**Hand-over: self-driving mowing robot for vineyards**

I visited an integrator that sets up mowing for vineyards, one estate at a time. They are short of drivers and want a battery-electric robot that works the rows alone. It tows or carries a mower, which they supply. The same machine must also straddle young vines. They expect to take 25 a year.

What they need:

- At least 700 mm clear under the body.
- Track adjustable on site, from 1.35 m or less to 1.7 m or more, in steps of at most 150 mm.
- At the narrowest track, no more than 2.0 m wide. Never more than 2.4 m long or 1.85 m high, for their alleys and sheds.
- No more than 700 kg, for their trailer.
- Up to 100 kg of implement at each end. Their implements have 50.8 mm square shanks with a 15.9 mm pin, 63.5 mm behind the mouth of the hitch.
- A 51.2 V supply for the mower, which can draw 4 kW at times.
- Eight hours' work at a mean 2.5 kW for everything, then charging in the shed.
- 5 km/h on the level. It must climb a 20% slope with both implements on, and stay put there with the power off.
- Emergency stops at one side and at the rear. The mower must lose power at once.

It works in rain, dust and wet grass. The integrator adds estate-specific gear, so its fitters must be able to reach the electrics.

Price is in the middle of the market: cost counts, but a stranded machine costs them more. We are farm-machinery fabricators. At this volume there is no money for moulds or casting patterns, and a small team builds each machine by hand.

---

**Straddling the row**

The 700 mm clearance shapes everything. No axle or tie rod may cross the machine low down, so I hang wheels from two separate side frames and put the battery and electronics in a body above the row.

A steered front axle loses its tie rod to the clearance, and steering each wheel separately adds two more drives. I choose two driven rear wheels, steered by their speed difference, and two free casters in front. The price is that casters drift downhill on a side slope, so the drives must keep correcting.

Driving forward on the level, the worst wheel load comes with both implements on. I take 648 kg for the robot, with its centre an estimated 490 mm ahead of the drive axle, and a wheelbase of 1315 mm. The rear hitch lies 140 mm behind the axle. The drive wheels then carry 406 + 111 + 6 = 523 kg, or about 2.6 kN each. A tyre scrubbing sideways at 0.7 grip adds 1.8 kN at the ground.

**Changing the track**

Flipping the rims is the cheap way to change track, but the wheel's disc sits close to its middle, so a flip gains only 17 mm a side. The brief needs 175 mm. Powered screws would do it, but a site is set up once. So each side frame slides on three drilled bars: two cross bars under the body and a top bar between the front posts. Six pins hold each side and six pinch bolts take out the play. Holes at 50.8 mm give a track of 1206 to 1917 mm in steps of 102 mm.

At the widest track the tyre's middle stands 565 mm outside the chassis. The bending moment is 2.6 × 0.565 + 1.8 × 0.848 = 3.0 kN m. If one 50.8 × 76.2 × 4.8 mm cross bar took it all, it would see about 147 MPa. At twice the load that is 294 MPa, inside the 355 MPa of S355, but fatigue at the chassis welds isn't worked out yet. A 3.2 mm wall would reach about 395 MPa, so the cross bars get 4.8. The top bar mainly ties the tops of the posts together, and keeps 3.2.

Steel sliding on painted steel would scrape it bare, so nylon liners line the bar sleeves and leave 0.5 mm of play. At 150 liners a year I print them from powder instead of paying for a mould.

**Getting torque down to the wheel**

On a 20% slope, 848 kg needs 1.63 kN, plus about 0.67 kN of rolling resistance at 8%. That is 2.30 kN, or 394 N m a wheel at a radius of 343 mm.

A worm box at the axle would need about 60:1 in one stage, which wastes much of a tight battery, and it would put the motor in wet grass. I stand motor and worm box above the rail, at 20:1, and run a duplex chain down the leg from 13 to 39 teeth. A 5 kW motor gives 16 N m at 3000 rpm. At an estimated 84%, 16 × 20 × 0.84 × 3 makes about 800 N m. The gearbox is weaker: it allows 660 N m at the wheel up to half speed and 450 N m at full speed. But with only the rear implement on, the casters lift at about 580 N m a wheel. So the controllers hold each wheel to 450 N m at every speed, peaks included. The price is slower starts uphill. Wheel speed is 3000 / 60 = 50 rpm, or 6.5 km/h on the nominal tyre.

At 450 N m the chain pulls 450 / 0.0986 = 4.6 kN. The inner axle bearing, a 6209, then carries about 7.7 kN. With a catalogue rating near 32 kN, that is (32 / 7.7)³ = 72 million turns, or 24,000 hours of straight driving at 50 rpm. A sideways scrub adds 1.8 × 343 / 67.5 = 9.1 kN while it lasts, so the real life is shorter and still to be tested. The axle has its own bearings in a flanged housing, so the gearbox carries no wheel load.

The chain case is also the leg. Side force and wheel offset put about 1.7 kN m into it below the rail. A plain 8 mm plate 238 mm wide would see 670 MPa. With a rim 48 mm deep, folded from 6 mm sheet and welded round it, the section drops to about 170 MPa, before the oil hole and fatigue, which must still be reckoned in. Two M16 bolts hold the leg to the rail through steel crush tubes, whose spigots take the shear. The gearbox slides in slots on a jack bolt to tension the chain.

**Twenty kilowatt-hours above the vines**

Eight hours at 2.5 kW is 20 kWh. Four 51.2 V, 100 Ah iron phosphate modules would hold 20.5 kWh, but at 80% of their capacity, once aged, they would last only 6.5 hours. I take four of 135 Ah, 640 mm long. They hold 27.6 kWh, or 22.1 when aged, and weigh 228 kg. I strap them right behind the bulkhead, well forward, to keep the casters on the ground. At 57 kg each, they are lowered in by a hoist.

The mower gets a 100 A fuse, which at 51.2 V is 5.1 kW, with its own contactor and a socket on the rear door. The motor controllers sit on an aluminium plate behind that door, with finned sinks hanging under the floor in open air. The computer, satellite receiver and safety relay live in a sealed box at the front. The charger stays in the shed, so no mains comes aboard.

Each motor's leads run unbroken from a gland on the body through a hanging loop of conduit, which follows the side frame across its travel. The door's leads hang in a bight beside the hinges.

A stop button drops the mower contactor at once. The drives ramp down for a second at 1 m/s², then the spring brakes close. From 1.8 m/s that is about 1.4 m of travel.

**Made at 25 a year**

Everything structural is sawn stock, laser-cut plate, folded sheet or turned bar, drilled in jigs and welded. Frames are powder-coated S355. The cover is 1.5 mm stainless, which needs no paint to survive branches. Motors, gearboxes, chains, wheels and nearly all the electrics are bought.

The chassis is welded first, then floor, battery, power plate, bulkhead and control box go in from above. The cover is wired on the bench and lowered on; its plugs are joined through the door. Each side frame is built complete, slid onto the bars, pinned and capped, and the drive wheels go on last. In service, the chain is oiled and felt through a plugged hole, and a lid opens the whole case.

**Check against the brief**

- **Clearance:** met. The hitch collars are lowest at 802 mm, about 785 mm on loaded tyres (700 asked).
- **Track:** met, 1206 to 1917 mm in 102 mm steps (1350 to 1700 in 150 asked). The side must be jacked up to slide.
- **Width:** met, 1799 mm of 2000 at the narrowest track. The bars set this, not the tyres: their ends stand almost 200 mm outside the tyres there and could catch shoots. They need guards, which aren't drawn yet.
- **Length:** met, 1867 mm with the casters trailing and 2111 mm of 2400 when they swing forward in reverse.
- **Height:** met, 1650 mm of 1850 to the beacon.
- **Mass:** about 648 kg of the 700 allowed, too close to call until confirmed on the scales.
- **Implements:** the shanks fit: the hitches are 51.5 mm inside, with 16.5 mm pin holes 63.5 mm in. 100 kg at each end is met with its weight at the hitch's mouth, where the rear one leaves 231 kg on the casters. A carried mower hangs farther out and lifts the casters sooner; how far it may reach is to be worked out for the integrator's mower, then tested. At the very narrowest step the chain case stands 12 mm from the rear hitch, so its pin must be a bolt put in beforehand. The next step, 1307 mm, leaves 63 mm and still satisfies the brief.
- **Mower supply:** met, 5.1 kW at the fuse for 4 kW. The only socket is at the rear.
- **Eight hours:** met when new, not shown when aged. A new battery, drained to the end, lasts 11 hours; at 80% of its capacity, 4 × 6.91 × 0.8 = 22.1 kWh still lasts 8.8. Eight hours then take 90% of its charge; how much can really be drawn is still to be tested, and less means replacing the modules sooner. Charging in the shed takes 391 Ah / 30 A, or 13 hours.
- **Speed:** met, about 6.1 km/h on loaded tyres for 5 asked.
- **Slope:** torque is met on the move, 394 N m needed against 450. That leaves about 0.3 kN to pull a towed mower, at any speed. The worm box passes on less from standstill: at an estimated 55%, a start on the slope takes 12 of the motor's 16 N m. On the move that would make 600 N m at the wheel, so the extra current must not last. Nor may it end at the first turn: the 8.9 N m that make 450 N m at speed give only about 295 at 55%. So the controllers let it fade as the wheel gathers speed and the worm box passes on more. Its value at each speed is still to be set by the torque measured at the wheel. Each 6 N m brake holds 360 N m at the wheel against the 280 needed. Grip on wet grass is to be tested.
- **Stops:** met at the left side and the rear. There is none on the right or in front.
- **Rain and dust:** to be tested, once hoods are added over the open slots and bare terminals on top of the motors.
- **Access to the electrics:** met for the motor controllers and the control box, through the rear door and the two front panels. The battery is reached only with the cover off.
- **Price:** not costed; parts and hours must be priced first.

One weak spot remains: the motors can give more than the casters and the chain bear, and only the controllers hold them back. Their 26 N m peak makes 1310 N m at the wheel and would pull 13.3 kN in a chain that I limit to 10.8, and the brakes hold through the same chain. With one chain lost, 360 N m faces 560 on the slope, so a torque limiter and a brake at the wheel must be added. The limit of 450 N m pulls only 4.6 kN and stays below the 580 that lifts the casters. As a second guard, the controllers cut torque when the nose rises. A mower that hangs farther out may need a lower limit, to be worked out from its reach.

design.py (build123d, millimetres) builds the pieces and their assembly, and ends with product, the parts list, where each made piece names the folder of its shop programs. Its other words: bodies: what moves as one, the first standing still; joins: how the copies of a body hold; joints: a tree, each at 0 in the pose drawn; after: joints that move first; holds_by: the pair that keeps a setting, or hand, or load; stops: copies that meet at the end of a range; couples: gears, screws, belts and cables; rolls: how it runs on the floor; cables: drawn only; order: each copy with the way it comes from, and how far; show: about six seconds of the product at work; along: threaded on before the wire is fixed; carries: the load of its use; yearly: how many are made in a year; spec: the ratings, loads, sizes and flows of such a product; drives: what moves each axis; tools: tool points with their payload; unit: two parts of one bought reducer or screw. Part 1 of 4:

FILE: design.py
"""It drives toward -x; x = 0 is the drive axle, and its left side is at -y.

Mowers and other implements hitch to its receivers and plug into its door; they are no part of it."""

import math

from build123d import *


# ---- Axes
TYRE_D, CASTER_D = 686, 419  # nominal: loaded tyres stand some 5% smaller
AXLE_Z, CASTER_Z = TYRE_D / 2, CASTER_D / 2
WHEEL_Y, RAIL_Y = 806, 696
FRONT_BAR_X, REAR_BAR_X, POST_X = -1033, -180, -1380
TRAIL = 122
PITCH = 50.8  # of the pin holes: one step of the track
STEPS_IN, STEPS_OUT = 4, 3  # track 1206 to 1917
SIDES = (-1, 1)  # left, right

# ---- Tubes, in inch sizes
TUBE, WALL = 50.8, 3.2
BAR_H, RAIL_H = 76.2, 63.5
SLEEVE_W, SLEEVE_WALL = 63.5, 4.8
SLEEVE_L, RAIL_SLEEVE_L = 80, 100
SLEEVE_PLAY = (SLEEVE_W - TUBE) / 2 - SLEEVE_WALL  # on each side
LINER_T, LINER_SLIT, LINER_PIP, PIP_HOLE = 1.3, 12, 0.7, 8  # leaves the bars 0.5 of play in their sleeves
SLEEVE_LIFT = SLEEVE_PLAY - LINER_T  # of a lined sleeve's axis above its bar's
PIN_LIFT = 0.2  # of that sleeve's pin holes, so that they line up both when the side stands and when it hangs
PIN_D, PIN_HOLE = 12, 12.5
PIN_L, PIN_PULL, PINCH_L = SLEEVE_W + 18, 76, 25
PIN_SPOTS = (-PITCH / 2, PITCH / 2)
PAD, PAD_T = 56, 10
CAP_T, CAP_LIP, BUNG_T, BUNG_SCREWS = 6, 3, 8, (-18, 18)
WELD_PLAY = 0.3  # on each side, between a laser-cut piece and the raw tube that it fits
CRUSH_HOLE, CRUSH_SPIGOT_HOLE, CRUSH_PLAY = 32, 22, 0.1

# ---- Chassis
CLEARANCE = 810
BAR_Z, BAR_TOP = CLEARANCE + BAR_H / 2, CLEARANCE + BAR_H
BAR_XS = (FRONT_BAR_X, REAR_BAR_X)
BAR_END = RAIL_Y + STEPS_OUT * PITCH + SLEEVE_L / 2
BAR_HOLES = [RAIL_Y + (k - 0.5) * PITCH for k in range(-STEPS_IN, STEPS_OUT + 2)]
LUG, LUG_T = 24, 6
LUG_Y = RAIL_Y - STEPS_IN * PITCH - SLEEVE_L / 2 - LUG / 2
FRAME_X, FRAME_L, FRAME_W = -552, 1340, 786
FRAME_Y, FRAME_Z, FRAME_TOP = (FRAME_W - TUBE) / 2, BAR_TOP + TUBE / 2, BAR_TOP + TUBE
FRAME_END = (FRAME_L - TUBE) / 2
RIVNUT_D, RIVNUT_L, RIVNUT_HEAD, RIVNUT_HEAD_T = 9, 12, 13, 1.5  # M6 rivet nuts
RECEIVER, RECEIVER_WALL, RECEIVER_PIN, RECEIVER_PIN_AT = 63.5, 6, 16.5, 63.5  # 2 inch hitch receiver, SAE J684
RECEIVER_CORNER = 8
RECEIVER_MOUTHS = ((-1, -1242), (1, 140))  # the way that each pair faces, and its x
RECEIVER_L = FRONT_BAR_X - TUBE / 2 - RECEIVER_MOUTHS[0][1]
RECEIVER_Y, RECEIVER_Z = (FRAME_W - RECEIVER) / 2, CLEARANCE + RECEIVER / 2
COLLAR, COLLAR_T = 78, 10
PACKER_L, PACKER_W, PACKER_AT = 120, 25.4, 100

# ---- Cover, of stainless sheet
SHEET = 1.5
COVER_Y = FRAME_W / 2 + RIVNUT_HEAD_T + SHEET
COVER_BOTTOM, ROOF_Z, SHOULDER, COVER_BEND = 875, 1399, 76, 3
COVER_FRONT, COVER_LEAN, COVER_REAR, REAR_T = -1278, 55, 123, 3
COVER_SCREWS, COVER_SCREW_Z = [FRAME_X + x for x in (-629, -330, 330, 629)], 900
BULKHEAD_X, BULKHEAD_FLANGE = -1026, 32
BULKHEAD_BOLT_X, BULKHEAD_BOLT_ZS = -1009, (1092, 1275)
FLOOR_NUTS = [(BULKHEAD_BOLT_X, y) for y in (-300, 0, 300)]
ENTRY, ENTRY_WINDOW, ENTRY_Y, ENTRY_Z, ENTRY_PITCH = (147, 58, 17), (112, 36), 120, 1278, 21  # two split frames seal the cables into the control box
ENTRY_SCREWS = [(y, z) for y in (-65, 65) for z in (-16, 16)]
ENTRY_CABLES = ((5, 5, 5, 5, 5), (5, 5, 5, 7, 7))  # upper and lower row
BRACKET, BRACKET_X, BRACKET_Y, HARNESS_Z = (90, 60, 2), -40, -200, 1362  # the cover's own wiring plugs in here, in reach of the door
HARNESS_Y, AERIAL_Y = BRACKET_Y + 20, BRACKET_Y - 20
FLOOR_DRAINS = [(x, y) for x in (-1100, -360) for y in (-336, 336)]  # the rear ones lie beside the battery
FLOOR_Z = FRAME_TOP + SHEET
SPEAKER_AT, STOP_AT, GLAND_AT = (-551, 1251), (-551, 1145), (-213, 1109)
BEACON_AT, WHIP_AT, REAR_ANTENNA_AT, REAR_CAMERA_AT = (-980, 0), (-990, -260), (0, 0), (92, 0)
BEACON_TOP, DOUBLER = 1650, (80, 160, 3)
DOOR_W, DOOR_H, DOOR_T, DOOR_Z, DOOR_LAP = 620, 380, 2, 1140, 20
DOOR_SEAL_W, DOOR_SEAL_WALL, DOOR_GAP = 9, 1, 6
DOOR_RIB, DOOR_RIB_T, DOOR_RIB_YS, DOOR_RIB_Z = 20, 3, (255, -240), 150
DOOR_X = COVER_REAR + DOOR_GAP
HINGE_X, HINGE_Y, HINGE_ZS, DOOR_SWING = DOOR_X + DOOR_T + 8, DOOR_W / 2 + 12, (DOOR_Z - 115, DOOR_Z + 115), 120
LEAF_SCREW, BASE_SCREW, HINGE_SCREW_ZS = -46, 28, (-10, 10)
LATCH_REACH, LATCH_Y, REAR_STOP_Z, TOOL_SOCKET_Z = 22, -268, 1165, 1060

# ---- Top bar and its antenna plate
ROOF_SPACER = 20
TOP_Z = ROOF_Z + ROOF_SPACER - BAR_H / 2
TOP_BAR_END = BAR_END + 5  # its plugs go deeper than the cross bars' bungs, and end clear of the outermost pins
MAST_T, MAST_W, MAST_FRONT, MAST_REAR = 4, 116, -1452, -1180
MAST_Z = ROOF_Z + ROOF_SPACER + MAST_T
U_BOLT_YS, U_BOLT_SPAN = (-44, 44), TUBE + 8.4
MAST_BOLTS = [(-1200, -20), (-1200, 20)]
FRONT_ANTENNA_AT, FRONT_CAMERA_AT, ANTENNA_STEM = (-1336, 0), (-1426, 0), 36
ANTENNA_PLUG, PLUG_L, ADAPTER_L, BOX_FEEDS = 42, 12, 25, [(-1135, -20), (-1135, 20)]
TNC_THREAD, TNC_PITCH = 11.1, 25.4 / 28  # 7/16-28 UNEF
ROOF_GROMMET_AT = (REAR_ANTENNA_AT[0] + ANTENNA_PLUG, 0)
ANTENNA_THREAD, ANTENNA_PITCH = 15.875, 25.4 / 11  # 5/8-11 UNC, the survey mount

# ---- Control box in the open front of the cover
BOX_X, BOX_Y, BOX_TOP, BOX_FOOT, BOX_FRAME_T, BOX_RIM = -1172, 352, 1312, 36, 5, 24
BOX_SEAM_Y = -135
BOX_SCREWS = (FRAME_X - 598, FRAME_X - 488)
BOX_SEAL_T, BOX_SEAL_GAP, LIMITER_D = 3, 2, 9
PANEL_X = BOX_X - BOX_FRAME_T - BOX_SEAL_GAP - SHEET
PANEL_Z, PANEL_H = (FLOOR_Z + BOX_TOP) / 2, 364
PANELS = ((BOX_SEAM_Y + 2, BOX_Y - 2), (2 - BOX_Y, BOX_SEAM_Y - 2))  # from y, to y
PANEL_SCREWS = [[(a + 10 + n * (b - a - 20) / gaps, PANEL_Z + k * (PANEL_H / 2 - 9)) for n in range(gaps + 1) for k in (-1, 0, 1) if k or n in (0, gaps)]
                for (a, b), gaps in zip(PANELS, (3, 1))]
FRAME_SCREWS = PANEL_SCREWS[0] + PANEL_SCREWS[1]
INLET_AT, DATA_AT, TOGGLE_AT, KEY_AT = (114, 988), (-82, 996), (294, 996), (-180, 1120)

# ---- Battery and electrics
CELL_L, CELL_W, CELL_H, CELL_COUNT = 640, 165, 330, 4
CELL_X = -632  # right behind the bulkhead, to keep the casters down
CELL_YS = [(k - (CELL_COUNT - 1) / 2) * CELL_W for k in range(CELL_COUNT)]
POLE_XS, POLE_H = (CELL_X + 285, CELL_X + 160), 14  # plus, minus
CELL_PLUG_XS = (CELL_X - 302, CELL_X - 252)
POLE_Z = FLOOR_Z + CELL_H + POLE_H
BUSBAR_W, BUSBAR_T = 30, 6
BUSBAR_L, BAR_FACE = CELL_YS[-1] - CELL_YS[0] + BUSBAR_W, POLE_Z + BUSBAR_T
PALM_W, PALM_T, BARREL_D, BARREL_AT, BARREL_TOP = 25, 5, 19, 25, 32  # upright lug for 95 mm2
STRAP_XS, STRAP_W, STRAP_T, STRAP_PAD_T, STRAP_SQUEEZE = (CELL_X - 220, CELL_X + 220), 40, 5, 8, 2.5
STRAP_TOP, CELL_PLAY = CELL_H + STRAP_PAD_T - STRAP_SQUEEZE + STRAP_T, 1
RIB_L, RIB_H, RIB_T, TIE_HOLES, TIE_PITCH = 630, 54, 3, 15, 40
ANGLE, ANGLE_T, ANGLE_HOLE = 40, 3, 22
ANGLE_SCREWS = [CELL_X + k * (CELL_L / 2 + CELL_PLAY + ANGLE_HOLE) for k in (-1, 1)]
POWER_X, POWER_L, POWER_T = -89, 346, 8
POWER_SCREWS = [2 * FRAME_X - x for x in (STRAP_XS[0], *BOX_SCREWS)]
POWER_Z = FLOOR_Z + POWER_T
DECK_SCREWS = [*BOX_SCREWS, *STRAP_XS, *ANGLE_SCREWS, *POWER_SCREWS]
FLANGE_T = 3  # of the bought modules
# Modules on the power plate: length, width, height, and the middle (x, y) of each copy
POWER_MODULES = {
    "Motor controller": (190, 170, 62, [(-155, -270), (-155, 270)]),
    "Main fuse": (130, 44, 40, [(-190, 125)]),
    "Fuse bank": (130, 150, 40, [(-190, 0)]),
    "Isolator": (100, 70, 70, [(10, 125)]),
    "Contactor": (100, 60, 72, [(-60, -10), (20, -125)]),
    "Shunt": (130, 44, 36, [(-190, -125)]),
    "Converter": (90, 130, 42, [(20, 270)]),
}
SINK, SINK_BASE, SINK_FINS, SINK_SPOTS = (160, 150, 40), 5, 11, [(-155, -258), (-155, 258)]  # under the motor controllers, in the open air
KNOB_D, KNOB_AT = 40, POWER_MODULES["Isolator"][3][0]  # the isolator's knob hangs through the floor
FUSE_WAYS = {"left drive": 200, "tools": 100, "right drive": 200, "converter": 15, "charging": 40}  # amperes; the first three share one feed bar, the last two another
CONTROL_W, CONTROL_H, CONTROL_T, CONTROL_Z = 660, 280, 6, 1102
CONTROL_X = BULKHEAD_X - CONTROL_T
CONTROL_BOLTS = [(y * (CONTROL_W / 2 - 12), CONTROL_Z + z * (CONTROL_H / 2 - 12)) for y in (-1, 1) for z in (-1, 1)]
# Modules on the control plate: width, height, depth, and the middle (y, z)
CONTROL_MODULES = {
    "Computer": (190, 130, 62, [(210, 1165)]),
    "Receiver unit": (100, 64, 32, [(-250, 1190)]),
    "Router": (100, 64, 30, [(-250, 1100)]),
    "Amplifier": (100, 56, 30, [(-250, 1015)]),
    "Safety relay": (70, 100, 66, [(-135, 1170)]),
    "Inertial unit": (64, 40, 22, [(0, 1030)]),
    "Fuse block": (130, 60, 34, [(190, 1045)]),
}
# Power studs and signal plugs on each module's face (across, along)
STUD_D, STUD_H, BOOT_H = 18, 8, 10
STUDS = {"Motor controller": [(-56, -70), (56, -70), (-30, -20), (0, -20), (30, -20)], "Main fuse": [(-36, 0), (36, 0)], "Isolator": [(-22, 22), (22, 22)],
         "Contactor": [(-22, 12), (22, 12)], "Shunt": [(-36, 0), (36, 0)], "Fuse bank": [(-36, 28 * (n - 2)) for n in range(len(FUSE_WAYS))] + [(36, -28), (36, 42)]}
PLUGS = {"Motor controller": [(0, -70), (0, 30), (40, 30)], "Contactor": [(0, -18)], "Converter": [(-16, -50), (16, -50), (-20, 50), (0, 50), (20, 50)],
         "Computer": [(x, 52) for x in (-60, -30, 0, 30, 60)] + [(x, -52) for x in (-60, -30, 0, 30, 60)],
         "Receiver unit": [(-22, 20), (22, 20), (0, -20)], "Router": [(-22, 20), (22, 20), (0, -20)], "Amplifier": [(-22, 16), (0, 16), (22, 16)],
         "Safety relay": [(x, y) for y in (40, 20, 0, -20, -40) for x in (-11, 11)], "Inertial unit": [(0, 0)], "Fuse block": [(x, 16) for x in (-40, -20, 0, 20, 40)] + [(-12, -16), (12, -16)]}
BOARD_W, BOARD_H, BOARD_T, BOARD_CORNER, BOARD_HOLE, BOARD_AT, BOARD_LIFT = 160, 100, 1.6, 3, 3.2, (5, 1170), 8
BOARD_PLUGS = {"supply": (-58, -38), "beacon": (-58, 38), "safety": (58, -38), "left drive": (58, 38), "right drive": (-16, 38), "battery": (16, 38), "computer": (16, -38),
               "tool": (-37, 38), "implement": (37, 38)}
BOARD_HOLES = [(x * (BOARD_W / 2 - 5), y * (BOARD_H / 2 - 5)) for x in (-1, 0, 1) for y in (-1, 1)]

# ---- Side frames
PAD_Z = CLEARANCE - LINER_T - SLEEVE_WALL - PAD_T
RAIL_Z = PAD_Z - SLEEVE_WALL - RAIL_H / 2
RAIL_FRONT, RAIL_REAR = -1436, 113
RAIL_HOLES = [x + (k - 2.5) * PITCH for x in BAR_XS for k in range(4)]
PLATE_T, CLAMP_HALF, CLAMP_DROP, CLAMP_CORNER = 6, 62, 82, 32
CLAMP_BOLTS = [(x, z) for x in (-45, 45) for z in (-38, 38)]
POST_Y = RAIL_Y + TUBE + PLATE_T
POST_BOTTOM, POST_TOP = 438, TOP_Z - BAR_H / 2 - LINER_T - SLEEVE_WALL
TOP_SLEEVE_END = POST_Y - RAIL_Y + 32

# ---- Casters
SWIVEL_D, SWIVEL_L, SWIVEL_Z, SWIVEL_WEB = 57, 120, 434, (36, 70, 3)
SWIVEL_X = POST_X - TUBE / 2 - SWIVEL_WEB[2] - SWIVEL_D / 2
CASTER_X = SWIVEL_X + TRAIL
B6204, B6205, B6209, B6210 = (20, 47, 14), (25, 52, 15), (45, 85, 19), (50, 90, 20)  # ball bearings: bore, outside, width
B32906, B32010 = (30, 47, 12), (50, 80, 20)  # tapered roller bearings
SEAT_FIT, JOURNAL_FIT, SHRINK_FIT, SLIP_FIT = 0.02, 0.01, 0.04, 0.03  # tight on a pressed outer ring, in a pressed inner ring and in a sprocket; loose in a keyed hub
KINGPIN_HEAD_D, KINGPIN_HEAD, SWIVEL_COLLAR, SWIVEL_SHIELD, SWIVEL_SPACER_D = 44, 6, 8, 55, 36
SWIVEL_SEAL, SWIVEL_RECESS, SWIVEL_PLAY = (37, 47, 4), 5, 0.05  # a lip seal closes each end of the housing, and the bearing lies behind it; the pair's end play
SWIVEL_SEAT, SWIVEL_BOSS, BOSS_BORE = SWIVEL_RECESS + B32906[2], SWIVEL_SEAL[0], B32906[0] + 0.2
FORK_T, FORK_W, FORK_GAP, FORK_BEND, FORK_TIP = 12, 64, 152, 24, 27  # the bends are opened to twice the thickness
FORK_TOP = SWIVEL_Z - SWIVEL_COLLAR
CASTER_TYRE_W, CASTER_RIM_D, CASTER_HUB_L = 130, 218, 90
WASHER_T = 8

# ---- Chain drive, duplex ANSI 50-2
# It pulls 4.6 kN at the controllers' torque limit, and may carry 10.8 kN
LINK, ROLLER_D, LINK_H, LINK_T, LINK_GAP, TOOTH_W, ROW_PITCH = 15.875, 10.16, 15, 2, 9.53, 8.4, 18.11
SMALL_TEETH, LARGE_TEETH, LINKS = 13, 39, 96
SMALL_R, LARGE_R = (LINK / 2 / math.sin(math.pi / n) for n in (SMALL_TEETH, LARGE_TEETH))
LARGE_WRAP = [(LARGE_R * math.sin(2 * math.pi * k / LARGE_TEETH), -LARGE_R * math.cos(2 * math.pi * k / LARGE_TEETH)) for k in range(11)]
SMALL_WRAP = [(SMALL_R * math.sin(2 * math.pi * k / SMALL_TEETH), SMALL_R * math.cos(2 * math.pi * k / SMALL_TEETH)) for k in (3, 2, 1, 0)]
RUN = LINKS // 2 - len(LARGE_WRAP) - len(SMALL_WRAP) + 2  # links in each straight run
CENTRES = math.sqrt((RUN * LINK) ** 2 - (LARGE_WRAP[-1][0] - SMALL_WRAP[0][0]) ** 2) + LARGE_WRAP[-1][1] - SMALL_WRAP[0][1]
OUTPUT_Z = AXLE_Z + CENTRES
SLOT_DOWN, SLOT_UP = 3, 16  # the gearbox slides to slacken the chain, and to take up two pitches of wear
SLIDE_T, TENSION_L = 4, 35

# ---- Drive legs. Heights count from the axle, and each y from the middle of the robot.
CASE_W, CASE_BELOW, CASE_ABOVE, CASE_CORNER, CASE_DEPTH, CASE_BEND, CASE_T = 238, 117, 640, 50, 48, 8, 8
CASE_Y = RAIL_Y - TUBE / 2
CASE_IN = CASE_Y - CASE_T
GASKET_W, LID_T = 26, 3
SEAL_T, SEAL_GAP = 5, 3.4  # the lid's foam, free and squeezed
OIL_HOLE, OIL_Z, DRAIN_D = 25, 250, 6
CASE_MID, LID_Y = CASE_IN - CASE_DEPTH / 2, CASE_IN - CASE_DEPTH - SEAL_GAP
BOSS_D, BOSS_SPIGOT = 14, 10
BOSSES = [(k * (CASE_W / 2 - 14), z) for k in (-1, 1) for z in (-60, 157, 347, 620)]
LEG_BOLT_XS, LEG_CLAMP_H = (-76, 76), 70
SMALL_HUB_D, SMALL_HUB, LARGE_HUB_D, LARGE_HUB, LARGE_BORE = 48, 45, 76, 64, 1.75 * 25.4
SPROCKET_Y = CASE_Y - SMALL_HUB
CHAIN_Y = SPROCKET_Y + (TOOTH_W + ROW_PITCH) / 2
AXLE_RING, AXLE_SPACER, AXLE_FLOAT, AXLE_SEAL = 5, 48, 0.2, (60, 90, 10)
CLIP_T, CLIP_GROOVE_D, CLIP_GROOVE_W = 3, 88.5, 3.15  # DIN 472 for the 85 bore
INNER_BEARING_Y = SPROCKET_Y + LARGE_HUB + AXLE_RING
OUTER_BEARING_Y = INNER_BEARING_Y + B6209[2] + AXLE_SPACER
HOUSING_END, HOUSING_D, HOUSING_SPIGOT, HOUSING_FLANGE, HOUSING_FLANGE_T, HOUSING_PCD, HOUSING_BOLTS = 792, 104, 100, 152, 14, 127, 6
HUB_Y, HUB_D, HUB_T, HUB_PILOT, HUB_PILOT_L, HUB_SOCKET = 796, 172, 16, 108, 10, 18
WHEEL_PCD, WHEEL_BOLTS, WHEEL_TURN = 139.7, 5, 80  # 5 x 5.5 inch wheel mount
DISC_T, RIM_D, RIM_W, TYRE_W, LUGS, LUG_H = 5, 388, 172, 196, 19, 24
END_THREAD, BOSS_THREAD = 22, 13  # depths of the M10 in the shafts' ends, and of the M6 in the bosses
NIP = 0.5
KEYS = {"input": (8, 7, 22, 4), "output": (8, 7, 90, 4), "small": (8, 7, 40, 4), "large": (14, 9, 63, 5.5)}  # DIN 6885: width, height, length, seat depth
END_KEYS = {name: NIP + KEYS[name][2] / 2 for name in ("small", "large")}  # the middles of the keys that run out square at a shaft's end

# ---- Worm gearbox, size 75, and motor
WORM_X, WORM_STARTS, WORM_TEETH, WORM_MODULE = 75, 2, 40, 3  # ratio
WORM_RATIO = WORM_TEETH // WORM_STARTS
GEAR_HALF, GEAR_REAR, GEAR_BODY, GEAR_FACE, GEAR_SHAFT_L = 86, 119, 46, 56, 120
GEAR_BORE, GEAR_PCD, GEAR_BOLTS, GEAR_THREAD, GEAR_SPIGOT = 28, 115, 8, 20, 95
GEAR_SCREWS = 180 / GEAR_BOLTS  # degrees to the first one
GEAR_Y, GEAR_TOP = CASE_Y + SLIDE_T + GEAR_FACE, OUTPUT_Z + GEAR_HALF
WORM_BEARING_AT, INPUT_D, INPUT_L = 50, 24, 30
NECK_D, NECK_H, NECK_BORE, NECK_FOOT, NECK_HEAD, NECK_FLANGE_T, NECK_SPIGOT, NECK_PCD = 62, 76, 46, 108, 176, 9, 62, 88
COUPLING_D, COUPLING_HUB, COUPLING_GAP, SPIDER_T = 40, 25, 16, 12  # jaw coupling, size 19
INPUT_KEY_AT = INPUT_L - COUPLING_HUB / 2  # from the foot of worm's and motor's shaft
MOTOR_D, MOTOR_H, MOTOR_BODY, MOTOR_PCD, MOTOR_SPIGOT = 206, 118, 76, 152, 70
BRAKE_D, BRAKE_TOP, FAN_D, FAN_Z, FAN_TOP = 96, 96, 160, 101, 112
MOTOR_Z = GEAR_TOP + NECK_H
CONDUIT_D = 25  # a wrap-round braided sleeve, 22 inside, laid round the 20.1 bundle of three phases and a signal cable
HOLDER_TURN, HOLDER_FROM, HOLDER_TO, HOLDER_Z, TERMINAL_Z = 225, 74, 98, MOTOR_H + 34, MOTOR_H + 6  # the conduit's end on the cowl

# ---- Fasteners. Nuts have a nylon insert or a lock nut, and screws in tapped holes are set with thread locker; washers are drawn only on slots and under the legs' nuts
COARSE = {3: 0.5, 4: 0.7, 5: 0.8, 6: 1, 8: 1.25, 10: 1.5, 12: 1.75, 14: 2, 16: 2, 20: 2.5}
CLEAR = {3: 3.4, 4: 4.5, 5: 5.5, 6: 6.6, 8: 9, 10: 11, 12: 13, 14: 15, 16: 17, 20: 20.5, 32: 32.5}
FLATS = {5: 8, 6: 10, 8: 13, 10: 16, 14: 21, 16: 24, 20: 30}
HEX_HEAD = {6: 4, 8: 5.3, 10: 6.4, 14: 8.8, 16: 10, 20: 12.5}
NUT_H = {5: (4.7, 6.2), 6: (5.2, 7), 8: (6.8, 9.2), 10: (8.4, 11.4), 16: (14.8, 19.6), 20: (18, 24)}  # plain, with nylon insert
WASHERS = {8: (8.4, 16, 1.6), 16: (17, 30, 3)}  # ISO 7089: bore, outside, thickness
CAP_HEAD = {3: 5.5, 4: 7, 5: 8.5, 6: 10, 8: 13}
BUTTON_HEAD = {5: (9.5, 2.75), 6: (10.5, 3.3)}
SUNK_HEAD, CLINCH_HOLE = 2.24, 8.7  # the first in diameters
THIN_NUT_H, WELD_NUTS = {8: 4, 10: 5}, {8: (14, 6.5), 10: (17, 8)}  # DIN 929: flats, height
PANEL_NUTS, STUD_L = {12: (17, 5), 20: (24, 6), 32: (38, 7)}, 16  # EN 62444, pitch 1.5: flats, height

UP, DOWN, AHEAD, BACK, LEFT, RIGHT = (0, 0, 1), (0, 0, -1), (-1, 0, 0), (1, 0, 0), (0, -1, 0), (0, 1, 0)
STANDING = (Align.CENTER, Align.CENTER, Align.MIN)
CUT = Mode.SUBTRACT


# ---------------------------------------------------------------- Places and features

def facing(way, x, y, z, turn=0):
    """A place whose z points along way; where that is level, its y points up."""
    return Plane((x, y, z), (1, 0, 0) if way[2] else (-way[1], way[0], 0), way).location * Rot(0, 0, turn)


def outward(side, y, z, x=0, turn=0):
    return facing((0, side, 0), x, side * y, z, turn)


def inward(side, y, z, x=0, turn=0):
    return facing((0, -side, 0), x, side * y, z, turn)


def circle_of(pcd, count, start=0):
    return [(pcd / 2 * math.cos(a), pcd / 2 * math.sin(a)) for a in (math.radians(start + 360 * k / count) for k in range(count))]


def disc(d, z0, z1, mode=Mode.ADD):
    with Locations((0, 0, z0)):
        Cylinder(d / 2, z1 - z0, align=STANDING, mode=mode)


def block(x0, x1, y0, y1, z0, z1, mode=Mode.ADD):
    with Locations(((x0 + x1) / 2, (y0 + y1) / 2, (z0 + z1) / 2)):
        Box(abs(x1 - x0), abs(y1 - y0), abs(z1 - z0), mode=mode)


def drill(d, places, depth):
    """Holes that go in at each place, against its z."""
    with Locations(*places):
        disc(d, -depth, 0, CUT)


def tap_blind(d, places, depth):
    """Blind threads, drilled three pitches deeper."""
    core, floor = d - COARSE[d], -depth - 3 * COARSE[d]
    with Locations(*places):
        disc(d, -depth, 0, CUT)
        disc(core, floor, -depth, CUT)
        with Locations((0, 0, floor - 0.3 * core)):
            Cone(0, core / 2, 0.3 * core, align=STANDING, mode=CUT)


def rims(part, *spots):
    """The round edges about z that have these (diameter, height)."""
    return [e for e in part.edges().filter_by(GeomType.CIRCLE) if any((e.arc_center - Vector(0, 0, z)).length + abs(2 * e.radius - d) < 0.002 for d, z in spots)]


def outline(points, plane=Plane.XY, radius=0):
    with BuildSketch(plane) as sketch:
        Polygon(*points, align=None)
        if radius:
            fillet(sketch.vertices(), radius)
    return sketch.sketch


def rounded(w, h, radius, plane=Plane.XY, at=(0, 0)):
    with BuildSketch(plane) as sketch, Locations(at):
        RectangleRounded(w, h, radius)
    return sketch.sketch


def tube(w, h, wall, plane, lift=0, corner=None):
    corner = corner or 2 * wall
    with BuildSketch(plane) as sketch, Locations((0, lift)):
        RectangleRounded(w, h, corner)
        RectangleRounded(w - 2 * wall, h - 2 * wall, corner - wall, mode=CUT)
    return sketch.sketch


def folded(path, t, radius, plane):
    """The section of bent sheet: path is one face of it, and the metal lies to its left."""
    path = [Vector(*p) for p in path]
    ways = [(b - a).normalized() for a, b in zip(path, path[1:])]
    lefts = [Vector(-w.Y, w.X) for w in ways]
    other = [p + (a + b) * (t / (1 + a.dot(b))) for p, a, b in zip(path, lefts[:1] + lefts, lefts + lefts[-1:])]
    with BuildSketch(plane) as sketch:
        Polygon(*path, *other[::-1], align=None)
        for k in range(1, len(path) - 1):
            pair = (other[k], path[k]) if ways[k - 1].cross(ways[k]).Z > 0 else (path[k], other[k])
            for corner, r in zip(pair, (radius, radius + t)):
                fillet(sketch.vertices().sort_by_distance(corner)[0], r)
    return sketch.sketch


def hexagon(flats, z=0):
    with BuildSketch(Plane.XY.offset(z)) as sketch:
        RegularPolygon(flats / 2, 6, major_radius=False)
    return sketch.sketch


def seat_span(name, z):
    """Length and middle of the seat for a key at z."""
    w, _, length, _ = KEYS[name]
    return (length + w, z - w / 2) if name in END_KEYS else (length, z)


def key_seat(name, shaft_d, z, turn=0):
    """Milled into a shaft along z, on its +x side."""
    (w, h, _, _), (length, z) = KEYS[name], seat_span(name, z)
    with BuildSketch(Plane(key_place(name, shaft_d, z, turn))) as sketch:
        SlotOverall(length, w)
    extrude(sketch.sketch, h, mode=CUT)


def key_place(name, shaft_d, z, turn=0):
    return Rot(0, 0, turn) * Plane((shaft_d / 2 - KEYS[name][3], 0, z), UP, BACK).location


def keyway_top(name, bore):
    return bore / 2 + KEYS[name][1] - KEYS[name][3] + 0.3


def keyway(name, bore, z0, z1, both=False):
    block(-keyway_top(name, bore) if both else 0, keyway_top(name, bore), -KEYS[name][0] / 2, KEYS[name][0] / 2, z0, z1, CUT)


def entry_hole(row, column):
    return (column - 2) * ENTRY_PITCH, (0.5 - row) * ENTRY_PITCH


def module_holes(size):
    """Large modules are held at four corners, small ones at both ends."""
    return [(i * (size[0] / 2 - 7), j * (size[1] / 2 - 10)) for i in (-1, 1) for j in ((-1, 1) if size[1] > 100 else (0,))]


def module_screws(modules):
    return [(x + u, y + v) for size in modules.values() for x, y in size[3] for u, v in module_holes(size)]


def sink_screws():
    return [(x + u, y + v) for x, y in SINK_SPOTS for u, v in module_holes(SINK)]


# ---------------------------------------------------------------- Chassis

def drilled_bar(wall, end):
    with BuildPart() as bar:
        extrude(tube(TUBE, BAR_H, wall, Plane.XZ), end, both=True)
        drill(PIN_HOLE, [facing(BACK, TUBE / 2, s * y, 0) for s in SIDES for y in BAR_HOLES], TUBE)
    return bar.part


def make_cross_bar():
    return drilled_bar(SLEEVE_WALL, BAR_END)


def make_top_bar():
    return drilled_bar(WALL, TOP_BAR_END)


def make_stop_lug():
    """Ends the side frame's inward travel"""
    with BuildPart() as lug:
        extrude(rounded(LUG, LUG, 2), LUG_T)
    return lug.part


def make_bar_bung():
    """Welded into the cross bar's end"""
    with BuildPart() as bung:
        extrude(rounded(TUBE - 2 * (SLEEVE_WALL + WELD_PLAY), BAR_H - 2 * (SLEEVE_WALL + WELD_PLAY), SLEEVE_WALL), -BUNG_T)
        drill(6, [Pos(0, z) for z in BUNG_SCREWS], BUNG_T)
    return bung.part


def make_stop_cap():
    """Its lip ends the side frame's outward travel."""
    with BuildPart() as cap:
        extrude(rounded(TUBE + 2 * CAP_LIP, BAR_H + 2 * CAP_LIP, 8), CAP_T)
        with Locations(*[(0, z, CAP_T) for z in BUNG_SCREWS]):
            CounterSinkHole(CLEAR[6] / 2, 6 * SUNK_HEAD / 2, CAP_T, 90)
    return cap.part


def mitre(length):
    """Cuts both ends of a tube along x at 45 degrees; +y is its long side."""
    for s in (-1, 1):
        extrude(outline([(s * (length - TUBE) / 2 + s * u, v) for u, v in ((-TUBE, -TUBE), (TUBE, -TUBE), (TUBE, TUBE))]), TUBE, both=True, mode=CUT)


def make_frame_side():
    """Drilled alike from both ends, so that it fits either side; the floor covers the three spare holes"""
    with BuildPart() as side:
        extrude(tube(TUBE, TUBE, WALL, Plane.YZ), FRAME_L / 2, both=True)
        mitre(FRAME_L)
        drill(RIVNUT_D, [facing(RIGHT, x - FRAME_X, TUBE / 2, COVER_SCREW_Z - FRAME_Z) for x in COVER_SCREWS], WALL)
        drill(RIVNUT_D, [Pos(x, 0, TUBE / 2) for x in {k * (x - FRAME_X) for x in DECK_SCREWS for k in (-1, 1)}], WALL)
    return side.part


def make_frame_end():
    with BuildPart() as end:
        extrude(tube(TUBE, TUBE, WALL, Plane.YZ), FRAME_W / 2, both=True)
        mitre(FRAME_W)
    return end.part


def make_frame_tie():
    """Carries the battery, and is vented below"""
    with BuildPart() as tie:
        extrude(tube(TUBE, TUBE, WALL, Plane.XZ), FRAME_W / 2 - TUBE, both=True)
        drill(CLEAR[6], [facing(DOWN, 0, 0, -TUBE / 2)], WALL)
    return tie.part


def make_receiver():
    """Takes a 50.8 shank and a 15.9 pin at its mouth, z = 0."""
    with BuildPart() as receiver:
        extrude(tube(RECEIVER, RECEIVER, RECEIVER_WALL, Plane.XY, corner=RECEIVER_CORNER), -RECEIVER_L)
        drill(RECEIVER_PIN, [facing(BACK, RECEIVER / 2, 0, -RECEIVER_PIN_AT)], RECEIVER)
    return receiver.part


def make_receiver_collar():
    with BuildPart() as collar:
        extrude(rounded(COLLAR, COLLAR, 16), -COLLAR_T)
        extrude(rounded(RECEIVER + 2 * WELD_PLAY, RECEIVER + 2 * WELD_PLAY, RECEIVER_CORNER), -COLLAR_T, mode=CUT)
    return collar.part


def make_packer():
    """Flat bar between receiver and frame"""
    with BuildPart() as packer:
        Box(PACKER_L, PACKER_W, BAR_H - RECEIVER, align=STANDING)
    return packer.part


def make_floor():
    """Closes the body from below; it clears the rivet nuts' heads, and what stands on it clamps it"""
    with BuildPart() as floor:
        extrude(rounded(FRAME_L, FRAME_W, 6, at=(FRAME_X, 0)), SHEET)
        drill(RIVNUT_HEAD + 1, [Pos(x, s * FRAME_Y, SHEET) for x in DECK_SCREWS for s in SIDES], SHEET)
        drill(CLINCH_HOLE, [Pos(*at, SHEET) for at in FLOOR_NUTS], SHEET)
        drill(DRAIN_D, [Pos(*at, SHEET) for at in FLOOR_DRAINS], SHEET)
        drill(KNOB_D + 8, [Pos(*KNOB_AT, SHEET)], SHEET)
        for at in SINK_SPOTS:
            extrude(rounded(SINK[0] + 4, SINK[1] + 4, 4, at=at), SHEET, mode=CUT)
    return floor.part


# ---------------------------------------------------------------- Cover, door and control box

def cover_path(inset=0.0, bottom=COVER_BOTTOM):
    """The cover's section (y, z), from the right foot over the roof to the left."""
    y, z, corner = COVER_Y - inset, ROOF_Z - inset, SHOULDER - inset * (2 - math.sqrt(2))
    return [(y, bottom), (y, z - corner), (y - corner, z), (corner - y, z), (-y, z - corner), (-y, bottom)]


def make_cover():
    with BuildPart() as cover:
        extrude(folded(cover_path(), SHEET, COVER_BEND, Plane.YZ.offset(COVER_FRONT)), COVER_REAR - COVER_FRONT, dir=BACK)
        lean = [(COVER_FRONT, COVER_BOTTOM), (COVER_FRONT + COVER_LEAN, COVER_BOTTOM), (COVER_FRONT, ROOF_Z - SHOULDER - 2 * COVER_BEND)]
        extrude(outline(lean, Plane.XZ), COVER_Y, both=True, mode=CUT)
        for x in BAR_XS:
            extrude(rounded(TUBE + 10, 2 * (BAR_TOP + 2 - COVER_BOTTOM), 3, Plane.XZ, (x, COVER_BOTTOM)), COVER_Y, both=True, mode=CUT)
        screws = [(x, COVER_SCREW_Z) for x in COVER_SCREWS] + [(BULKHEAD_BOLT_X, z) for z in BULKHEAD_BOLT_ZS]
        drill(CLEAR[6], [outward(s, COVER_Y, z, x) for s in SIDES for x, z in screws], SHEET)
        drill(CLEAR[32], [outward(s, COVER_Y, z, x) for s, (x, z) in ((-1, GLAND_AT), (1, GLAND_AT), (-1, SPEAKER_AT))], SHEET)
        drill(CLEAR[20], [outward(-1, COVER_Y, STOP_AT[1], STOP_AT[0]), Pos(*BEACON_AT, ROOF_Z), Pos(*ROOF_GROMMET_AT, ROOF_Z)], SHEET)
        drill(CLEAR[12], [Pos(*at, ROOF_Z) for at in (WHIP_AT, REAR_CAMERA_AT)], SHEET)
        drill(RECEIVER_PIN, [Pos(*REAR_ANTENNA_AT, ROOF_Z)], SHEET)
        drill(CLEAR[8], [Pos(*at, ROOF_Z) for at in MAST_BOLTS], SHEET)
    return cover.part


def make_rear_panel():
    """Lies in x, y as seen from behind, and is TIG welded into the cover."""
    with BuildPart() as panel:
        with BuildSketch():
            Polygon(*cover_path(SHEET), align=None)
            fillet(vertices().sort_by(Axis.Y)[2:], COVER_BEND)
            with Locations((0, DOOR_Z)):
                RectangleRounded(DOOR_W - 2 * DOOR_LAP, DOOR_H - 2 * DOOR_LAP, 10, mode=CUT)
        extrude(amount=-REAR_T)
        drill(CLEAR[5], [Pos(HINGE_Y + BASE_SCREW, z + k) for z in HINGE_ZS for k in HINGE_SCREW_ZS], REAR_T)
    return panel.part


def make_beacon_doubler():
    """Spreads a knock on the beacon into the roof"""
    with BuildPart() as doubler:
        extrude(rounded(*DOUBLER[:2], 20), DOUBLER[2])
        drill(CLEAR[20], [Pos(0, 0, DOUBLER[2])], DOUBLER[2])
    return doubler.part


def make_plug_bracket():
    (w, h, t), top = BRACKET, ROOF_Z - SHEET
    with BuildPart() as bracket:
        extrude(folded([(BRACKET_X, top - h), (BRACKET_X, top), (BRACKET_X - 30, top)], t, t, Plane.XZ.offset(-BRACKET_Y)), w / 2, both=True)
        drill(CLEAR[20], [on_bracket(HARNESS_Y)], t)
        drill(CLEAR[12], [on_bracket(AERIAL_Y)], t)
    return bracket.part


def make_door():
    with BuildPart() as door:
        extrude(rounded(DOOR_W, DOOR_H, 14, at=(0, DOOR_Z)), DOOR_T)
        drill(CLEAR[5], [Pos(HINGE_Y + LEAF_SCREW, z + k, DOOR_T) for z in HINGE_ZS for k in HINGE_SCREW_ZS], DOOR_T)
        drill(CLEAR[20], [Pos(LATCH_Y, DOOR_Z, DOOR_T), Pos(0, REAR_STOP_Z, DOOR_T)], DOOR_T)
        drill(CLEAR[32], [Pos(0, TOOL_SOCKET_Z, DOOR_T)], DOOR_T)
    return door.part


def make_door_rib():
    """Two of them keep the door flat on its seal"""
    near, far = DOOR_RIB_YS
    with BuildPart() as rib:
        extrude(folded([(near, DOOR_RIB_Z), (far, DOOR_RIB_Z), (far, 0)], DOOR_RIB_T, DOOR_RIB_T, Plane.XY), DOOR_RIB / 2, both=True)
    return rib.part


def make_bulkhead():
    """Stiffens the open front of the cover and backs the control box; the gap round it vents the battery's room"""
    y, fold, back = COVER_Y - SHEET, 2 * SHEET, BULKHEAD_X + BULKHEAD_FLANGE
    with BuildPart() as wall:
        extrude(outline(cover_path(SHEET + fold, FLOOR_Z + fold), Plane.YZ.offset(BULKHEAD_X)), SHEET, dir=BACK)
        low, high = FLOOR_Z + 30, BOX_TOP - 6
        extrude(folded([(back, y), (BULKHEAD_X, y), (BULKHEAD_X, -y), (back, -y)], SHEET, SHEET, Plane.XY.offset(low)), high - low, dir=UP)
        extrude(folded([(BULKHEAD_X, low), (BULKHEAD_X, FLOOR_Z), (back, FLOOR_Z)], SHEET, SHEET, Plane.XZ), BOX_Y - 10, both=True)
        drill(CLINCH_HOLE, [outward(s, y, z, BULKHEAD_BOLT_X) for s in SIDES for z in BULKHEAD_BOLT_ZS], SHEET)
        drill(CLEAR[6], [Pos(*at, FLOOR_Z + SHEET) for at in FLOOR_NUTS] + [facing(AHEAD, BULKHEAD_X, *at) for at in CONTROL_BOLTS], SHEET)
        for s in SIDES:
            extrude(rounded(*ENTRY_WINDOW, 3, Plane.YZ.offset(BULKHEAD_X), (s * ENTRY_Y, ENTRY_Z)), SHEET, mode=CUT)
            drill(CLEAR[5], [facing(AHEAD, BULKHEAD_X, s * ENTRY_Y + u, ENTRY_Z + v) for u, v in ENTRY_SCREWS], SHEET)
    return wall.part


def make_box_shell():
    """Its seams to floor and bulkhead are caulked; the bead is left out"""
    foot = BOX_Y + BOX_FOOT
    path = [(foot, FLOOR_Z + SHEET), (BOX_Y, FLOOR_Z + SHEET), (BOX_Y, BOX_TOP), (-BOX_Y, BOX_TOP), (-BOX_Y, FLOOR_Z + SHEET), (-foot, FLOOR_Z + SHEET)]
    with BuildPart() as shell:
        extrude(folded(path, SHEET, SHEET, Plane.YZ.offset(BOX_X)), BULKHEAD_X - BOX_X, dir=BACK)
        drill(CLEAR[6], [Pos(x, s * FRAME_Y, FLOOR_Z + SHEET) for x in BOX_SCREWS for s in SIDES], SHEET)
        drill(CLEAR[12], [Pos(*at, BOX_TOP) for at in BOX_FEEDS], SHEET)
    return shell.part


def box_windows(depth):
    for a, b in PANELS:
        extrude(rounded(b - a - 2 * BOX_RIM + 6, BOX_TOP - FLOOR_Z - 2 * BOX_RIM, 8, at=((a + b) / 2, PANEL_Z)), depth, mode=CUT)


def make_box_frame():
    """Lies in x, y as seen from behind, like the two panels on it."""
    with BuildPart() as frame:
        extrude(rounded(2 * BOX_Y, BOX_TOP - FLOOR_Z, 3, at=(0, PANEL_Z)), BOX_FRAME_T)
        box_windows(BOX_FRAME_T)
        drill(5, [Pos(*at, BOX_FRAME_T) for at in FRAME_SCREWS], BOX_FRAME_T)
    return frame.part


def make_box_seal():
    """Foam under both panels; a limiter on each screw keeps its squeeze at a third"""
    with BuildPart() as seal:
        extrude(rounded(PANELS[0][1] - PANELS[1][0], PANEL_H, 5, at=(0, PANEL_Z)), BOX_SEAL_T)
        box_windows(BOX_SEAL_T)
        drill(LIMITER_D, [Pos(*at, BOX_SEAL_T) for at in FRAME_SCREWS], BOX_SEAL_T)
    return seal.part


def box_panel(k, fittings):
    a, b = PANELS[k]
    with BuildPart() as panel:
        extrude(rounded(b - a, PANEL_H, 5, at=((a + b) / 2, PANEL_Z)), SHEET)
        drill(CLEAR[5], [Pos(*at, SHEET) for at in PANEL_SCREWS[k]], SHEET)
        for thread, at in fittings:
            drill(CLEAR[thread], [Pos(*at, SHEET)], SHEET)
    return panel.part


def make_socket_panel():
    return box_panel(0, [(32, INLET_AT), (20, DATA_AT), (12, TOGGLE_AT)])


def make_key_panel():
    return box_panel(1, [(20, KEY_AT)])


def make_antenna_plate():
    """Ties the middle of the top bar to the roof, and carries the front antenna and camera."""
    with BuildPart() as plate:
        extrude(rounded(MAST_REAR - MAST_FRONT, MAST_W, 12, at=((MAST_FRONT + MAST_REAR) / 2, 0)), -MAST_T)
        drill(CLEAR[8], [Pos(POST_X + k * U_BOLT_SPAN / 2, y) for k in (-1, 1) for y in U_BOLT_YS] + [Pos(*at) for at in MAST_BOLTS], MAST_T)
        drill(RECEIVER_PIN, [Pos(*FRONT_ANTENNA_AT)], MAST_T)
        drill(CLEAR[12], [Pos(*FRONT_CAMERA_AT)], MAST_T)
        drill(CLEAR[20], [Pos(FRONT_ANTENNA_AT[0] + ANTENNA_PLUG, 0)], MAST_T)
    return plate.part


def bush(bore, d, length, edge=0.5):
    with BuildPart() as ring:
        disc(d, 0, length)
        disc(bore, 0, length, CUT)
        chamfer(ring.edges().filter_by(GeomType.CIRCLE), edge)
    return ring.part


def make_roof_spacer():
    return bush(CLEAR[8], 20, ROOF_SPACER)


def make_antenna_stem():
    return bush(RECEIVER_PIN, 28, ANTENNA_STEM)


# ---------------------------------------------------------------- Battery mounts and module plates

def make_battery_strap():
    y, top, foot = CELL_COUNT * CELL_W / 2 + CELL_PLAY + STRAP_T, STRAP_TOP, FRAME_W / 2 - 6
    with BuildPart() as strap:
        extrude(folded([(foot, STRAP_T), (y, STRAP_T), (y, top), (-y, top), (-y, STRAP_T), (-foot, STRAP_T)], STRAP_T, STRAP_T, Plane.YZ), STRAP_W / 2, both=True)
        drill(CLEAR[6], [Pos(0, s * FRAME_Y, STRAP_T) for s in SIDES], STRAP_T)
    return strap.part


def make_strap_rib():
    """Keeps the strap straight on its pad, and carries the cables; their ties through its holes are left out"""
    with BuildPart() as rib:
        extrude(rounded(RIB_L, RIB_H, 5, at=(0, RIB_H / 2)), RIB_T / 2, both=True)
        with Locations((0, RIB_H - 10)), GridLocations(TIE_PITCH, 0, TIE_HOLES, 1):
            disc(8, -RIB_T, RIB_T, CUT)
    return rib.part


def make_strap_pad():
    with BuildPart() as pad:
        extrude(rounded(STRAP_W - 4, CELL_COUNT * CELL_W - 20, 3), STRAP_PAD_T)
    return pad.part


def make_battery_stop():
    with BuildPart() as stop:
        section = [(0, 0), (ANGLE, 0), (ANGLE, ANGLE_T), (ANGLE_T, ANGLE_T), (ANGLE_T, ANGLE), (0, ANGLE)]
        extrude(outline(section, Plane.XZ), FRAME_W / 2 - 6, both=True)
        drill(CLEAR[6], [Pos(ANGLE_HOLE, s * FRAME_Y, ANGLE_T) for s in SIDES], ANGLE_T)
    return stop.part


def make_busbar():
    """Insulated with epoxy powder, but for its lands; the main cable's lug is bolted to its middle."""
    with BuildPart() as bar:
        extrude(rounded(BUSBAR_W, BUSBAR_L, 5), BUSBAR_T)
        drill(CLEAR[8], [Pos(0, y, BUSBAR_T) for y in CELL_YS], BUSBAR_T)
        drill(CLEAR[10], [Pos(0, 0, BUSBAR_T)], BUSBAR_T)
    return bar.part


def make_power_plate():
    """Passes the motor controllers' heat, through paste, to the sinks under it."""
    with BuildPart() as plate:
        extrude(rounded(POWER_L, FRAME_W - 16, 10, at=(POWER_X, 0)), -POWER_T)
        drill(CLEAR[6], [Pos(x, s * FRAME_Y) for x in POWER_SCREWS for s in SIDES], POWER_T)
        drill(5, [Pos(*at) for at in module_screws(POWER_MODULES) + sink_screws()], POWER_T)
        drill(KNOB_D + 4, [Pos(*KNOB_AT)], POWER_T)
    return plate.part


def make_control_plate():
    """Lies in x, y as seen from behind."""
    with BuildPart() as plate:
        extrude(rounded(CONTROL_W, CONTROL_H, 8, at=(0, CONTROL_Z)), -CONTROL_T)
        drill(CLEAR[6], [Pos(*at) for at in CONTROL_BOLTS], CONTROL_T)
        drill(4, [Pos(*at) for at in module_screws(CONTROL_MODULES)], CONTROL_T)
        drill(3, [Pos(BOARD_AT[0] + u, BOARD_AT[1] + v) for u, v in BOARD_HOLES], CONTROL_T)
    return plate.part


def make_controller_board():
    """It is given a conformal coat after its test."""
    with BuildPart() as board:
        extrude(rounded(BOARD_W, BOARD_H, BOARD_CORNER), BOARD_T)
        drill(BOARD_HOLE, [Pos(*at, BOARD_T) for at in BOARD_HOLES], BOARD_T)
    return board.part


# ---------------------------------------------------------------- Side frames

def make_rail():
    with BuildPart() as rail:
        extrude(tube(TUBE, RAIL_H, WALL, Plane.YZ.offset(RAIL_FRONT)), RAIL_REAR - RAIL_FRONT)
        drill(PIN_HOLE, [facing(RIGHT, x, TUBE / 2, 0) for x in RAIL_HOLES], TUBE)
        drill(CRUSH_HOLE, [facing(RIGHT, x, TUBE / 2, 0) for x in LEG_BOLT_XS], TUBE)
        drill(CLEAR[8], [Pos(0, 0, RAIL_H / 2)], WALL)  # for the tension bolt
    return rail.part


def make_crush_tube():
    d, spigot, tip = CRUSH_HOLE - CRUSH_PLAY, CRUSH_SPIGOT_HOLE - CRUSH_PLAY, NIP - CASE_T
    with BuildPart() as sleeve:
        disc(d, 0, TUBE)
        disc(spigot, tip, 0)
        disc(CLEAR[16], tip, TUBE, CUT)
        chamfer(rims(sleeve, (d, 0), (d, TUBE)), 2)
        chamfer(rims(sleeve, (spigot, tip)), 0.8)
    return sleeve.part

def bar_sleeve(end):
    """About the axis of the bar, which rests on its lined floor; two pins cross it, and two bolts pinch from above."""
    with BuildPart() as sleeve:
        extrude(tube(SLEEVE_W, BAR_H + SLEEVE_W - TUBE, SLEEVE_WALL, Plane.XZ.offset(SLEEVE_L / 2), SLEEVE_LIFT), SLEEVE_L / 2 + end, dir=RIGHT)
        drill(PIN_HOLE, [facing(BACK, SLEEVE_W / 2, y, PIN_LIFT) for y in PIN_SPOTS], SLEEVE_W)
        drill(CLEAR[10], [Pos(0, y, BAR_H / 2 + SLEEVE_LIFT + SLEEVE_PLAY + SLEEVE_WALL) for y in PIN_SPOTS], SLEEVE_WALL)
        drill(PIP_HOLE, [facing(DOWN, 0, 0, -BAR_H / 2 - LINER_T - SLEEVE_WALL)], SLEEVE_WALL)
    return sleeve.part


def make_bar_sleeve():
    return bar_sleeve(SLEEVE_L / 2)


def make_top_sleeve():
    return bar_sleeve(TOP_SLEEVE_END)


def sleeve_liner(end):
    with BuildPart() as liner:
        section = tube(TUBE + 2 * SLEEVE_PLAY, BAR_H + 2 * SLEEVE_PLAY, LINER_T, Plane.XZ.offset(SLEEVE_L / 2), SLEEVE_LIFT, SLEEVE_WALL)
        extrude(section, SLEEVE_L / 2 + end, dir=RIGHT)
        block(-LINER_SLIT / 2, LINER_SLIT / 2, -SLEEVE_L / 2, end, 0, BAR_H, CUT)
        drill(PIN_D + 2, [facing(BACK, SLEEVE_W / 2, y, 0) for y in PIN_SPOTS], SLEEVE_W)
        with Locations(facing(DOWN, 0, 0, -BAR_H / 2 - LINER_T)):
            Cone(PIP_HOLE / 2 - 0.1, PIP_HOLE / 2 - 0.1 - LINER_PIP, LINER_PIP, align=STANDING)
    return liner.part


def make_bar_liner():
    return sleeve_liner(SLEEVE_L / 2)


def make_top_liner():
    return sleeve_liner(TOP_SLEEVE_END)


def make_rail_sleeve():
    """About the axis of the rail, which bears on its roof; the bolts pinch from below."""
    with BuildPart() as sleeve:
        extrude(tube(SLEEVE_W, RAIL_H + SLEEVE_W - TUBE, SLEEVE_WALL, Plane.YZ, -SLEEVE_PLAY), RAIL_SLEEVE_L / 2, both=True)
        drill(PIN_HOLE, [facing(RIGHT, x, SLEEVE_W / 2, 0) for x in PIN_SPOTS], SLEEVE_W)
        drill(CLEAR[10], [facing(DOWN, x, 0, -RAIL_H / 2 - 2 * SLEEVE_PLAY - SLEEVE_WALL) for x in PIN_SPOTS], SLEEVE_WALL)
    return sleeve.part


def make_clamp_pad():
    with BuildPart() as pad:
        extrude(rounded(PAD, PAD, 6), PAD_T)
    return pad.part


def make_clamp_plate():
    """Two of them grip the rail; the outer one is welded to the post."""
    with BuildPart() as plate:
        corners = [(-CLAMP_HALF, CLAMP_HALF), (-CLAMP_HALF, -CLAMP_DROP), (CLAMP_HALF - CLAMP_CORNER, -CLAMP_DROP), (CLAMP_HALF, CLAMP_CORNER - CLAMP_DROP), (CLAMP_HALF, CLAMP_HALF)]
        extrude(outline(corners, radius=6), PLATE_T / 2, both=True)
        drill(CLEAR[10], [Pos(*at, PLATE_T / 2) for at in CLAMP_BOLTS], PLATE_T)
    return plate.part


def make_post():
    with BuildPart() as post:
        extrude(tube(TUBE, TUBE, WALL, Plane.XY), POST_TOP - POST_BOTTOM)
    return post.part


# ---------------------------------------------------------------- Casters

def make_swivel_web():
    """Keeps the weld away from the bearing seats"""
    with BuildPart() as web:
        extrude(rounded(*SWIVEL_WEB[:2], 3), SWIVEL_WEB[2])
    return web.part


def make_swivel_housing():
    seat = B32906[1] - SEAT_FIT
    with BuildPart() as housing:
        disc(SWIVEL_D, 0, SWIVEL_L)
        disc(B32906[1] - 5, 0, SWIVEL_L, CUT)
        for z in (0, SWIVEL_L - SWIVEL_SEAT):
            disc(seat, z, z + SWIVEL_SEAT, CUT)
        chamfer(rims(housing, *[(d, z) for d in (SWIVEL_D, seat) for z in (0, SWIVEL_L)]), 0.8)
    return housing.part


def make_kingpin():
    """Stands on its head under the fork's crown"""
    top = FORK_T + SWIVEL_COLLAR + SWIVEL_L - NIP
    with BuildPart() as pin:
        disc(KINGPIN_HEAD_D, -KINGPIN_HEAD, 0)
        disc(B32906[0], 0, top)
        chamfer(rims(pin, (B32906[0], top), (KINGPIN_HEAD_D, -KINGPIN_HEAD)), 1)
        tap_blind(10, [Pos(0, 0, top)], END_THREAD)
    return pin.part


def make_swivel_collar():
    """Its boss runs in the lower seal and carries the bearing's cone, and its rim shields the seal"""
    top = SWIVEL_COLLAR + SWIVEL_RECESS
    with BuildPart() as collar:
        disc(SWIVEL_SHIELD, 0, SWIVEL_COLLAR - 1)
        disc(SWIVEL_BOSS, SWIVEL_COLLAR - 1, top)
        disc(BOSS_BORE, 0, top, CUT)
        chamfer(rims(collar, (SWIVEL_SHIELD, 0), (BOSS_BORE, 0), (BOSS_BORE, top), (SWIVEL_BOSS, top)), 0.5)
    return collar.part


def make_swivel_spacer():
    """Sets the play of the two tapered bearings: each is faced to the gap between the cones in its own housing, plus the end play"""
    return bush(B32906[0] + 0.4, SWIVEL_SPACER_D, SWIVEL_L - 2 * SWIVEL_SEAT)


def end_washer(d, boss=0):
    """Clamps what sits on a shaft, by a countersunk M10 screw; a boss bears on a bearing's inner ring only."""
    with BuildPart() as washer:
        disc(d, 1 if boss else 0, WASHER_T)
        if boss:
            disc(boss, 0, 1)
        chamfer(rims(washer, (d, WASHER_T)), 1)
        with Locations((0, 0, WASHER_T)):
            CounterSinkHole(CLEAR[10] / 2, 10 * SUNK_HEAD / 2, WASHER_T, 90)
    return washer.part


def make_swivel_cap():
    """Its boss is centred on the kingpin, runs in the upper seal and clamps the cone"""
    with BuildPart() as cap:
        add(end_washer(SWIVEL_SHIELD, SWIVEL_BOSS))
        disc(SWIVEL_BOSS, -SWIVEL_RECESS, 0)
        disc(BOSS_BORE, -SWIVEL_RECESS, 0, CUT)
        chamfer(rims(cap, (SWIVEL_BOSS, -SWIVEL_RECESS), (BOSS_BORE, -SWIVEL_RECESS)), 0.5)
    return cap.part


def make_fork():
    """One bent bar; z = 0 is the top of its crown, and the legs trail toward +x."""
    y, drop, knee = FORK_GAP / 2 + FORK_T, FORK_TOP - CASTER_Z, FORK_T + FORK_BEND + 2
    with BuildPart() as fork:
        extrude(folded([(y, -drop - FORK_W), (y, 0), (-y, 0), (-y, -drop - FORK_W)], FORK_T, FORK_BEND, Plane.YZ), TRAIL + FORK_W, both=True)
        with BuildSketch(Plane.XZ):
            with BuildLine():
                crown = Polyline((-FORK_W / 2, -knee), (-FORK_W / 2, 0), (FORK_W / 2, 0), (FORK_W / 2, -knee))
                slant = Vector(TRAIL, knee - drop).normalized()
                eye, across = Vector(TRAIL, -drop), Vector(-slant.Y, slant.X) * FORK_TIP
                Line(crown @ 1, eye + across)
                ThreePointArc(eye + across, eye + slant * FORK_TIP, eye - across)
                Line(eye - across, crown @ 0)
            make_face()
        extrude(amount=y, both=True, mode=Mode.INTERSECT)
        drill(B32906[0] + 0.4, [Pos(0, 0, 0)], FORK_T)
        drill(B6204[0] + 1, [facing(RIGHT, TRAIL, y, -drop)], 2 * y)
    return fork.part


def make_hub_spacer():
    return bush(B6204[0] + 0.4, 28, CASTER_HUB_L - 2 * B6204[2])


def make_caster_spacer():
    return bush(B6204[0] + 0.4, 28, (FORK_GAP - CASTER_HUB_L) / 2)


# ---------------------------------------------------------------- Drive legs: most pieces have their z along the axle, outward

def case_path(inset=0.0):
    """One half of the chain case's outline, from the bottom to the top."""
    x, low, corner = CASE_W / 2 - inset, inset - CASE_BELOW, CASE_CORNER - inset * (2 - math.sqrt(2))
    return [(0, low), (x - corner, low), (x, low + corner), (x, CASE_ABOVE - inset), (0, CASE_ABOVE - inset)]


def case_outline(inset=0.0):
    half = case_path(inset)[1:-1]
    return outline(half + [(-x, y) for x, y in half[::-1]], radius=CASE_BEND + PLATE_T)


def make_case_plate():
    with BuildPart() as plate:
        extrude(case_outline(), CASE_T)
        drill(HOUSING_SPIGOT + 0.3, [Pos(0, 0, CASE_T)], CASE_T)
        drill(CLEAR[10], [Pos(*at, CASE_T) for at in circle_of(HOUSING_PCD, HOUSING_BOLTS)], CASE_T)
        drill(CRUSH_SPIGOT_HOLE, [Pos(x, RAIL_Z - AXLE_Z, CASE_T) for x in LEG_BOLT_XS], CASE_T)
        drill(BOSS_SPIGOT + 0.3, [Pos(*at, CASE_T) for at in BOSSES], CASE_T)
        with BuildSketch(), Locations((0, CENTRES + (SLOT_UP - SLOT_DOWN) / 2)):
            SlotCenterToCenter(SLOT_UP + SLOT_DOWN, SMALL_HUB_D + 8, 90)
            with Locations(*circle_of(GEAR_PCD, GEAR_BOLTS, GEAR_SCREWS)):
                SlotCenterToCenter(SLOT_UP + SLOT_DOWN, CLEAR[8], 90)
        extrude(amount=CASE_T, mode=CUT)
    return plate.part


def make_gearbox_slide():
    with BuildPart() as slide:
        extrude(rounded(2 * GEAR_HALF, 2 * GEAR_HALF, 8), SLIDE_T)
        drill(GEAR_SPIGOT + 0.3, [Pos(0, 0, SLIDE_T)], SLIDE_T)
        drill(CLEAR[8], [Pos(*at, SLIDE_T) for at in circle_of(GEAR_PCD, GEAR_BOLTS, GEAR_SCREWS)], SLIDE_T)
    return slide.part
